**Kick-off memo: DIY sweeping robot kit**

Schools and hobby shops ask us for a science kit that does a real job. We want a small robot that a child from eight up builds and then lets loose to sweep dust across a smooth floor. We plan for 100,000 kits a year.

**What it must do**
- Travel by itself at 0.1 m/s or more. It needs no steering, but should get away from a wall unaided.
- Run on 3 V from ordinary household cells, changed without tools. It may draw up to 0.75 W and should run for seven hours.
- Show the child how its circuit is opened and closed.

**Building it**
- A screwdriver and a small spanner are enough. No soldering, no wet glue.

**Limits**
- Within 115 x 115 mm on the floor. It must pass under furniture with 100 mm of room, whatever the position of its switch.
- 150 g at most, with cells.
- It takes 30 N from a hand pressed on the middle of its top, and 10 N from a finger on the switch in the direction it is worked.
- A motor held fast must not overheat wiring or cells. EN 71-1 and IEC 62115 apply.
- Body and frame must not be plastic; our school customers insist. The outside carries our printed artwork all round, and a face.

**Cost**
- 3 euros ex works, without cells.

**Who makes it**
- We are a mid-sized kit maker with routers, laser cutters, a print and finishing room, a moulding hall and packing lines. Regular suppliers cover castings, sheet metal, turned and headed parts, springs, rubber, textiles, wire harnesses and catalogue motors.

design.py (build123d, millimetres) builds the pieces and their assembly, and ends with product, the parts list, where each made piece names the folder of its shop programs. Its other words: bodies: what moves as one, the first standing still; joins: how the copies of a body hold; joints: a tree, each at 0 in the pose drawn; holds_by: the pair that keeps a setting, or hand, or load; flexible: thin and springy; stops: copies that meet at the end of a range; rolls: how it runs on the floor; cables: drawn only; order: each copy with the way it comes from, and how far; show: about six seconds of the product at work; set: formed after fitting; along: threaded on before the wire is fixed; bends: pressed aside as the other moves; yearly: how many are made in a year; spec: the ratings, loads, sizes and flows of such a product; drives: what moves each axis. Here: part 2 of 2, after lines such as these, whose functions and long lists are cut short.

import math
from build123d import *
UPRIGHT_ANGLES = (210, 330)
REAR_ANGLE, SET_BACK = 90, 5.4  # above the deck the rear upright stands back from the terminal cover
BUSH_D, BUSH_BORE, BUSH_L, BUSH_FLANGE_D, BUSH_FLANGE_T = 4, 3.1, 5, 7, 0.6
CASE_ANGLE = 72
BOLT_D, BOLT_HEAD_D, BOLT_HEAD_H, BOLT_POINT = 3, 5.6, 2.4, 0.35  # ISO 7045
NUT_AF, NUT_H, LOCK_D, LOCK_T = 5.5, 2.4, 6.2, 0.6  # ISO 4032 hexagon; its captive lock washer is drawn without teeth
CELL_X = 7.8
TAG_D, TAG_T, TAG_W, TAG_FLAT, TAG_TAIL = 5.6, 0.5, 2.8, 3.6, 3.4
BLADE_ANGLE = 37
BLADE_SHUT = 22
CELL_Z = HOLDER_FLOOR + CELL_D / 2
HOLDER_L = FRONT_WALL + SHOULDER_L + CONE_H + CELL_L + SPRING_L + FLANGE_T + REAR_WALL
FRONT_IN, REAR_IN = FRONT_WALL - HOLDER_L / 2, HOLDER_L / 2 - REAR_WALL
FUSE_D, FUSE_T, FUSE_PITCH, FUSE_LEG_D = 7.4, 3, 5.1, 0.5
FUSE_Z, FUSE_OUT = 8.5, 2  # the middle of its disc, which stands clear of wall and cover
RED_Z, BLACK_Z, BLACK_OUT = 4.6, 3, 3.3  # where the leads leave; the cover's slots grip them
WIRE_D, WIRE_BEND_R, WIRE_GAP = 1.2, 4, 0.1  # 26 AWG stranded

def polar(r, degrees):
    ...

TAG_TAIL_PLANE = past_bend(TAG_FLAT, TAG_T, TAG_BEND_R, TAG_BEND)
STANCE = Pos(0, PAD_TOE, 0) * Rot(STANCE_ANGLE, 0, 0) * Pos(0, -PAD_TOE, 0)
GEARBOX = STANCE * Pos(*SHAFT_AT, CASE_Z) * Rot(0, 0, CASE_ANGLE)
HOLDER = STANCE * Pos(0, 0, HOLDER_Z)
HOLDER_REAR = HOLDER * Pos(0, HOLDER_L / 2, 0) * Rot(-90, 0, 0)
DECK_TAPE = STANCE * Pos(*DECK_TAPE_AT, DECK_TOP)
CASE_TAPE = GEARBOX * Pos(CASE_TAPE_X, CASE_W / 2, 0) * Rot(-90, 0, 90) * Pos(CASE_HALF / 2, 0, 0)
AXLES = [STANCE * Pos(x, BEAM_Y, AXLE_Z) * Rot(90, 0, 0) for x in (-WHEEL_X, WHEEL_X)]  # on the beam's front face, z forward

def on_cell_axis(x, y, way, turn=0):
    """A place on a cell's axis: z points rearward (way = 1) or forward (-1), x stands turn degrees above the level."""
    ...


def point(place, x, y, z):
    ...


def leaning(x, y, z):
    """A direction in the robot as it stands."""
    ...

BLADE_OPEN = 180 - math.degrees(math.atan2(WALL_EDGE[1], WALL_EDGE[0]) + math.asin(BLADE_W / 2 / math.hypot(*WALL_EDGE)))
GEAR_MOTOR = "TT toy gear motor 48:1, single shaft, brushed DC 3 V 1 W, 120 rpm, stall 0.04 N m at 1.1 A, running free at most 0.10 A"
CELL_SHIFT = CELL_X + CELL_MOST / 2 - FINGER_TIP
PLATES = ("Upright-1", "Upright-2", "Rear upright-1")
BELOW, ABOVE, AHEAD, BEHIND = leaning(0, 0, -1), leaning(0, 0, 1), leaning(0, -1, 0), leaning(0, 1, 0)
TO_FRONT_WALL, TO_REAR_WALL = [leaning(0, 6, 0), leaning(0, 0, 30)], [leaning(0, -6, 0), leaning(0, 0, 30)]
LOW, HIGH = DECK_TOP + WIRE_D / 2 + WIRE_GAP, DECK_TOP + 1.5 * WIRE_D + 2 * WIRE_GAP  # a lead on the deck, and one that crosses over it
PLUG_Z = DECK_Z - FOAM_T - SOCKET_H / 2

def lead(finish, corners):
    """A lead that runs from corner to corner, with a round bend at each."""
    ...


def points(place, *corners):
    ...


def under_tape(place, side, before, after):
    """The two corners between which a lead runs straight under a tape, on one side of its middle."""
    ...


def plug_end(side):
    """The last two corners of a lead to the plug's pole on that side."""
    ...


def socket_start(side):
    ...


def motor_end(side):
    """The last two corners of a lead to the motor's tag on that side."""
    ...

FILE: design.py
RED_LEAD = [
    *points(HOLDER_REAR, (-(FUSE_PITCH + FUSE_LEG_D) / 2, -RED_Z, FUSE_OUT), (-17, -RED_Z, FUSE_OUT)), point(STANCE, -22, 27, LOW), *under_tape(DECK_TAPE, -1, 10.5, -8),
    *points(STANCE, (-22, -5, LOW), (-14.5, -10, HIGH - 0.4), (-13, -18, HIGH - 0.4), (-6, -37.3, HIGH - 0.2), (-6, -37.3, PLUG_Z)), *plug_end(1),
]
BLACK_LEAD = [
    point(on_cell_axis(-CELL_X, HOLDER_L / 2, 1, -90) * Location(TAG_TAIL_PLANE), TAG_TAIL - TAG_W / 2, 0, TAG_T + WIRE_D / 2),
    *points(HOLDER_REAR, (-2, -BLACK_Z, BLACK_OUT), (15, -BLACK_Z, BLACK_OUT)),
    *points(STANCE, (22, 26, LOW), (22, 17.5, LOW), (-6, 17.5, LOW), (-18, 24.5, LOW)), *under_tape(DECK_TAPE, 1, 9, -5.5),
    *points(STANCE, (-27, 0, HIGH), (-21, -14, HIGH), (-7.8, -38.3, HIGH - 0.2), (-7.8, -38.3, PLUG_Z)), *plug_end(-1),
]
RED_MOTOR_LEAD = [*socket_start(1), *under_tape(CASE_TAPE, -1, 6, -8), *points(GEARBOX, (28, 12, -11.5), (34, 1, -11.5)), *motor_end(-1)]
BLACK_MOTOR_LEAD = [*socket_start(-1), *under_tape(CASE_TAPE, 1, 7, -6), point(GEARBOX, 28, 13.6, -11.5), *motor_end(1)]

product = {
    "name": "DIY sweeping robot kit",
    "yearly": 100000,
    "pieces": {
        "Deck": {"folder": "deck", "material": "plywood", "finish": "maple"},
        "Upright": {"folder": "upright", "material": "plywood", "finish": "maple"},
        "Rear upright": {"folder": "rear_upright", "material": "plywood", "finish": "maple"},
        "Wheel beam": {"folder": "wheel_beam", "material": "plywood", "finish": "maple"},
        "Wheel": {"folder": "wheel", "material": "acetal (POM)", "finish": "black plastic"},
        "Band": {"folder": "band", "material": "card", "finish": "white card"},
        "Foam tape": {"folder": "foam_tape", "material": "foam", "finish": "dark grey plastic"},
        "Holder": {"folder": "holder", "material": "ABS", "finish": "black plastic"},
        "Cell keeper": {"folder": "cell_keeper", "material": "ABS", "finish": "black plastic"},
        "Terminal cover": {"folder": "terminal_cover", "material": "ABS", "finish": "black plastic"},
        "Blade": {"folder": "blade", "material": "steel DC01", "finish": "nickel"},
        "Switch jaw": {"folder": "switch_jaw", "material": "phosphor bronze", "finish": "phosphor bronze", "flexible": True},
        "Contact rivet": {"folder": "contact_rivet", "material": "brass C260", "finish": "brass", "set": True},
        "Shoulder rivet": {"folder": "shoulder_rivet", "material": "brass C260", "finish": "brass", "set": True},
        "Solder tag": {"folder": "solder_tag", "material": "brass C260", "finish": "brass"},
        "Cell spring": {"folder": "cell_spring", "material": "spring steel", "finish": "brass"},
        "Pad carrier": {"folder": "pad_carrier", "material": "ABS", "finish": "black plastic"},
        "Pad": {"folder": "pad", "material": "felt", "finish": "black felt"},
        # The gear motor is bought complete, 30 g, with its capacitor, leads and socket soldered on
        "Gear case": {"bought": GEAR_MOTOR, "material": "ABS", "finish": "#f0c800 plastic", "grams": 12},
        "Motor": {"bought": GEAR_MOTOR, "material": "steel", "finish": "zinc steel", "grams": 17},
        "Output shaft": {"bought": GEAR_MOTOR, "material": "acetal (POM)", "finish": "white plastic", "grams": 1},
        "Capacitor": {"bought": "axial ceramic capacitor 100 nF 50 V", "material": "ceramic", "finish": "#d89a30 plastic", "grams": 0.15},
        "Socket": {"bought": "JST PH 2.0 in-line socket, 2 poles, keyed, 2 A", "material": "PA6", "finish": "white plastic", "grams": 0.3},
        "Plug": {"bought": "JST PHR-2 plug, 2 poles, keyed, 2 A", "material": "PA6", "finish": "white plastic", "grams": 0.15},
        "Fuse": {"bought": "radial resettable PTC fuse 60 V, 1 ohm, holds 0.30 A, trips at 0.60 A", "material": "epoxy", "finish": "#d8b030 plastic", "grams": 0.25},
        "Lead tape": {"bought": "clear PVC adhesive tape 6 x 0.15", "material": "PVC", "finish": "clear"},
        "Cell": {"bought": "CELL AA", "finish": "black paint", "grams": 23},
        "Disc spring": {"bought": "disc spring washer DIN 2093 C 8, 8 x 4.2 x 0.2, nickel-plated, free height 0.45, 38 N at 0.28", "material": "spring steel", "finish": "nickel"},
        "Wheel bush": {"bought": "flanged brass spacer bush 3.1 x 4 x 5, flange 7 x 0.6", "material": "brass", "finish": "brass"},
        "Holder screw": {"bought": "ISO7045 M3x8", "finish": "blackened steel"},
        "Hub screw": {"bought": "TAPPING 2.3x8"},
        "Mounting screw": {"bought": "ISO7045 M3x25", "finish": "blackened steel"},
        "Wheel screw": {"bought": "ISO7045 M3x12", "finish": "blackened steel"},
        "Lock nut": {"bought": "M3 hexagon nut with captive toothed lock washer (keps)", "material": "steel", "finish": "zinc steel",
                     "threads": [{"male": False, "d": BOLT_D, "pitch": 0.5, "from": [0, 0, 0], "to": [0, 0, NUT_H]}]},
    },
    "bodies": {
        "frame": ["Deck-1"],
        "blade": ["Blade-1"],
        "pad": ["Output shaft-1", "Pad carrier-1", "Hub screw-1", "Pad-1"],
        "left wheel": ["Wheel-1"],
        "right wheel": ["Wheel-2"],
    },
    "joins": [
        *[[plate, "Deck-1", "press"] for plate in PLATES],  # the band keeps them from backing out
        ["Wheel beam-1", "Rear upright-1", "press"],
        *[["Band-1", plate, "glue"] for plate in PLATES],  # double-sided tissue tape, here and in the band's lap, left undrawn
        *[["Foam tape-1", other, "glue"] for other in ("Deck-1", "Socket-1")],  # adhesive on both faces
        ["Plug-1", "Socket-1", "press"],  # a friction lock
        ["Shoulder rivet-1", "Holder-1", "stake"],
        ["Contact rivet-2", "Holder-1", "stake"],
        ["Contact rivet-1", "Solder tag-1", "stake"],
        ["Shoulder rivet-2", "Solder tag-2", "stake"],
        *[[f"Cell spring-{k}", f"Contact rivet-{k}", "solder"] for k in (1, 2)],
        ["Fuse-1", "Solder tag-2", "solder"],
        ["Terminal cover-1", "Holder-1", "glue"],  # solvent cement on rim and pegs, so that a child cannot open it
        ["Lead tape-1", "Deck-1", "glue"],
        ["Lead tape-2", "Gear case-1", "glue"],
        ["Cell keeper-1", "Holder-1", "snap"],  # its barbs slope at 55 degrees, so that it pulls off for a change of cells
        ["Capacitor-1", "Motor-1", "solder"],
        ["Pad-1", "Pad carrier-1", "glue"],  # the felt's adhesive back
    ],
    "joints": [
        {"name": "pad", "type": "hinge", "on": "frame", "moves": "pad", "at": point(GEARBOX, 0, 0, 0), "axis": ABOVE},
        *[{"name": name, "type": "hinge", "on": "frame", "moves": name, "at": point(axle, 0, 0, BUSH_L / 2), "axis": BEHIND} for name, axle in zip(("left wheel", "right wheel"), AXLES)],
        # At a friction of 0.3 the disc spring holds the blade with 66 N mm, 2.5 N at its tip; in the jaw it takes over 4 N to shut or to open
        {"name": "switch", "type": "hinge", "on": "frame", "moves": "blade", "at": point(HOLDER, -CELL_X, FRONT_IN, CELL_Z), "axis": AHEAD,
         "range": [BLADE_SHUT - BLADE_ANGLE, BLADE_OPEN - BLADE_ANGLE], "holds_by": ["Disc spring-1", "Blade-1"]},
    ],
    "stops": [
        {"joint": "switch", "at": BLADE_SHUT - BLADE_ANGLE, "between": ["Blade-1", "Holder-1"]},
        {"joint": "switch", "at": BLADE_OPEN - BLADE_ANGLE, "between": ["Blade-1", "Holder-1"]},
    ],
    # The robot thus runs to its right at about 0.18 m/s, in arcs of 0.2 to 0.7 m radius.
    # At a wall the push, 30 ahead of the band's centre, skids it round and it goes on, as long as the felt grips the floor better than the wheels do.
    "rolls": {"along": [-1, 0, 0], "wheels": [["left wheel", "Wheel-1"], ["right wheel", "Wheel-2"]]},
    "drives": [{"joint": "pad", "by": ["Motor-1", "Output shaft-1"], "rated": 0.008, "peak": 0.04, "speed": 720, "brake": False}],
    "bends": [["Switch jaw-1", "Blade-1"]],
    # One rail: two AA cells in series, 3 V; 0.10 A free, 0.175 A sweeping, 0.20 A against a wall. The knife switch is the link between the cells, and the only stop.
    # Stalled, 3 V drives 0.75 A through motor (2.7 ohm), fuse (1) and cells (0.3), which trips the fuse; all that lies ahead of the fuse is under the terminal cover.
    # Plus of Cell-2, rivet, tag, fuse, red lead, plug, motor, plug, black lead, tag, rivet, spring, Cell-1, rivet, disc spring, blade, jaw, rivet, spring, minus of Cell-2.
    # The motor has no driver, brake, encoder or sensor.
    "cables": [lead("red plastic", RED_LEAD), lead("black plastic", BLACK_LEAD), lead("red plastic", RED_MOTOR_LEAD), lead("black plastic", BLACK_MOTOR_LEAD)],
    "order": [
        # Each spring is soldered on before its rivet meets the plastic; the setting anvil is a pin that stands inside the spring, on the button
        *[{"group": f"spring contact {k}", "steps": [{"put": [f"Contact rivet-{k}"]}, {"put": [f"Cell spring-{k}"], "from": way, "travel": 5}]} for k, way in ((1, AHEAD), (2, BEHIND))],
        {"group": "pivot", "steps": [
            {"put": ["Shoulder rivet-1"]},
            {"put": ["Disc spring-1"], "from": AHEAD, "travel": 6},
            {"put": ["Blade-1"], "from": AHEAD, "travel": 6},
        ]},
        {"group": "holder", "steps": [
            {"put": ["Holder-1"]},
            {"put": ["@pivot"], "path": TO_FRONT_WALL},
            {"put": ["Switch jaw-1"], "path": [leaning(0, 2, 0), leaning(0, 0, 30)]},
            {"put": ["@spring contact 2"], "path": TO_FRONT_WALL},
            {"put": ["Solder tag-1", "Solder tag-2"], "from": BEHIND, "travel": 10},
            {"put": ["Shoulder rivet-2"], "path": TO_REAR_WALL},
            {"put": ["@spring contact 1"], "path": TO_REAR_WALL},
            {"put": ["Fuse-1"], "path": [leaning(0, 0, -2), leaning(0, 10, 0)]},
            # Both leads, with their plug crimped on, are soldered to fuse and tag here, in the factory
            {"put": ["Terminal cover-1"], "from": BEHIND, "travel": 10},
        ]},
        {"group": "wheels", "steps": [
            {"put": ["Wheel beam-1"]},
            {"put": ["Wheel bush-1", "Wheel bush-2"], "from": AHEAD, "travel": 10},
            {"put": ["Wheel-1", "Wheel-2"], "from": AHEAD, "travel": 10},
            {"put": ["Wheel screw-1", "Wheel screw-2"], "from": AHEAD, "travel": 15},
            {"put": ["Lock nut-3", "Lock nut-4"], "from": BEHIND, "travel": 10},
        ]},
        {"put": ["Gear case-1", "Motor-1", "Output shaft-1"]},
        {"put": ["Capacitor-1"], "from": BELOW, "travel": 12},
        {"put": ["Deck-1"], "from": ABOVE, "travel": 10},
        {"put": ["Mounting screw-1", "Mounting screw-2"], "from": ABOVE, "travel": 30},
        {"put": ["Lock nut-1", "Lock nut-2"], "from": BELOW, "travel": 15},
        {"put": ["Foam tape-1"], "from": BELOW, "travel": 35},
        {"put": ["Socket-1"], "from": BELOW, "travel": 35},
        {"put": ["Lead tape-2"], "from": leaning(*polar(1, CASE_ANGLE + 90), 0), "travel": 10},
        *[{"put": [plate], "from": leaning(*polar(1, a), 0), "travel": 35} for plate, a in zip(PLATES, (*UPRIGHT_ANGLES, REAR_ANGLE))],
        {"put": ["@wheels"], "from": BELOW, "travel": 15},
        # The leads are laid on the open deck and the plug is dropped through the wire hole; the holder is then set down over them
        {"put": ["@holder"], "from": ABOVE, "travel": 20},
        {"put": ["Holder screw-1", "Holder screw-2"], "from": ABOVE, "travel": 25},
        # An open spanner holds these nuts, the one from the front and the other from the side
        {"put": ["Lock nut-5"], "path": [leaning(0, 0, -4.5), leaning(0, -30, 0)]},
        {"put": ["Lock nut-6"], "path": [leaning(0, 0, -4.5), leaning(-50, 0, 0)]},
        {"put": ["Plug-1"], "path": [leaning(0, -8, 0), leaning(0, 0, -40)]},
        {"put": ["Lead tape-1"], "from": ABOVE, "travel": 10},
        {"put": ["Pad carrier-1"], "from": BELOW, "travel": 20},
        {"put": ["Hub screw-1"], "from": BELOW, "travel": 25},
        {"put": ["Pad-1"], "from": BELOW, "travel": 10},
        {"put": ["Band-1"], "from": ABOVE, "travel": 65},
        # Each cell drops in near the middle and moves out under its fingers; the keeper's legs then hold the two apart
        *[{"put": [f"Cell-{k}"], "path": [[way * CELL_SHIFT, 0, 0], leaning(0, 0, 30)]} for k, way in ((1, 1), (2, -1))],
        {"put": ["Cell keeper-1"], "from": ABOVE, "travel": 30},
    ],
    "show": [
        {"move": {"switch": BLADE_SHUT - BLADE_ANGLE}, "seconds": 0.8},
        {"move": {"pad": 720, "roll": 190}, "seconds": 4, "steady": True},
        {"move": {"switch": 55}, "seconds": 0.8},
        {"move": {"switch": 0}, "seconds": 0.5},
    ],
    "spec": {
        "size": [100, 103, 74], "grams": 116, "volts": 3, "watts": 0.75, "run_hours": 7,  # the mass is an estimate, with cells
        "loads": [{"on": "Holder-1", "newtons": 30, "way": [0, 0, -1]}, {"joint": "switch", "newtons": 10}],  # a child's hand, and its finger
    },
}
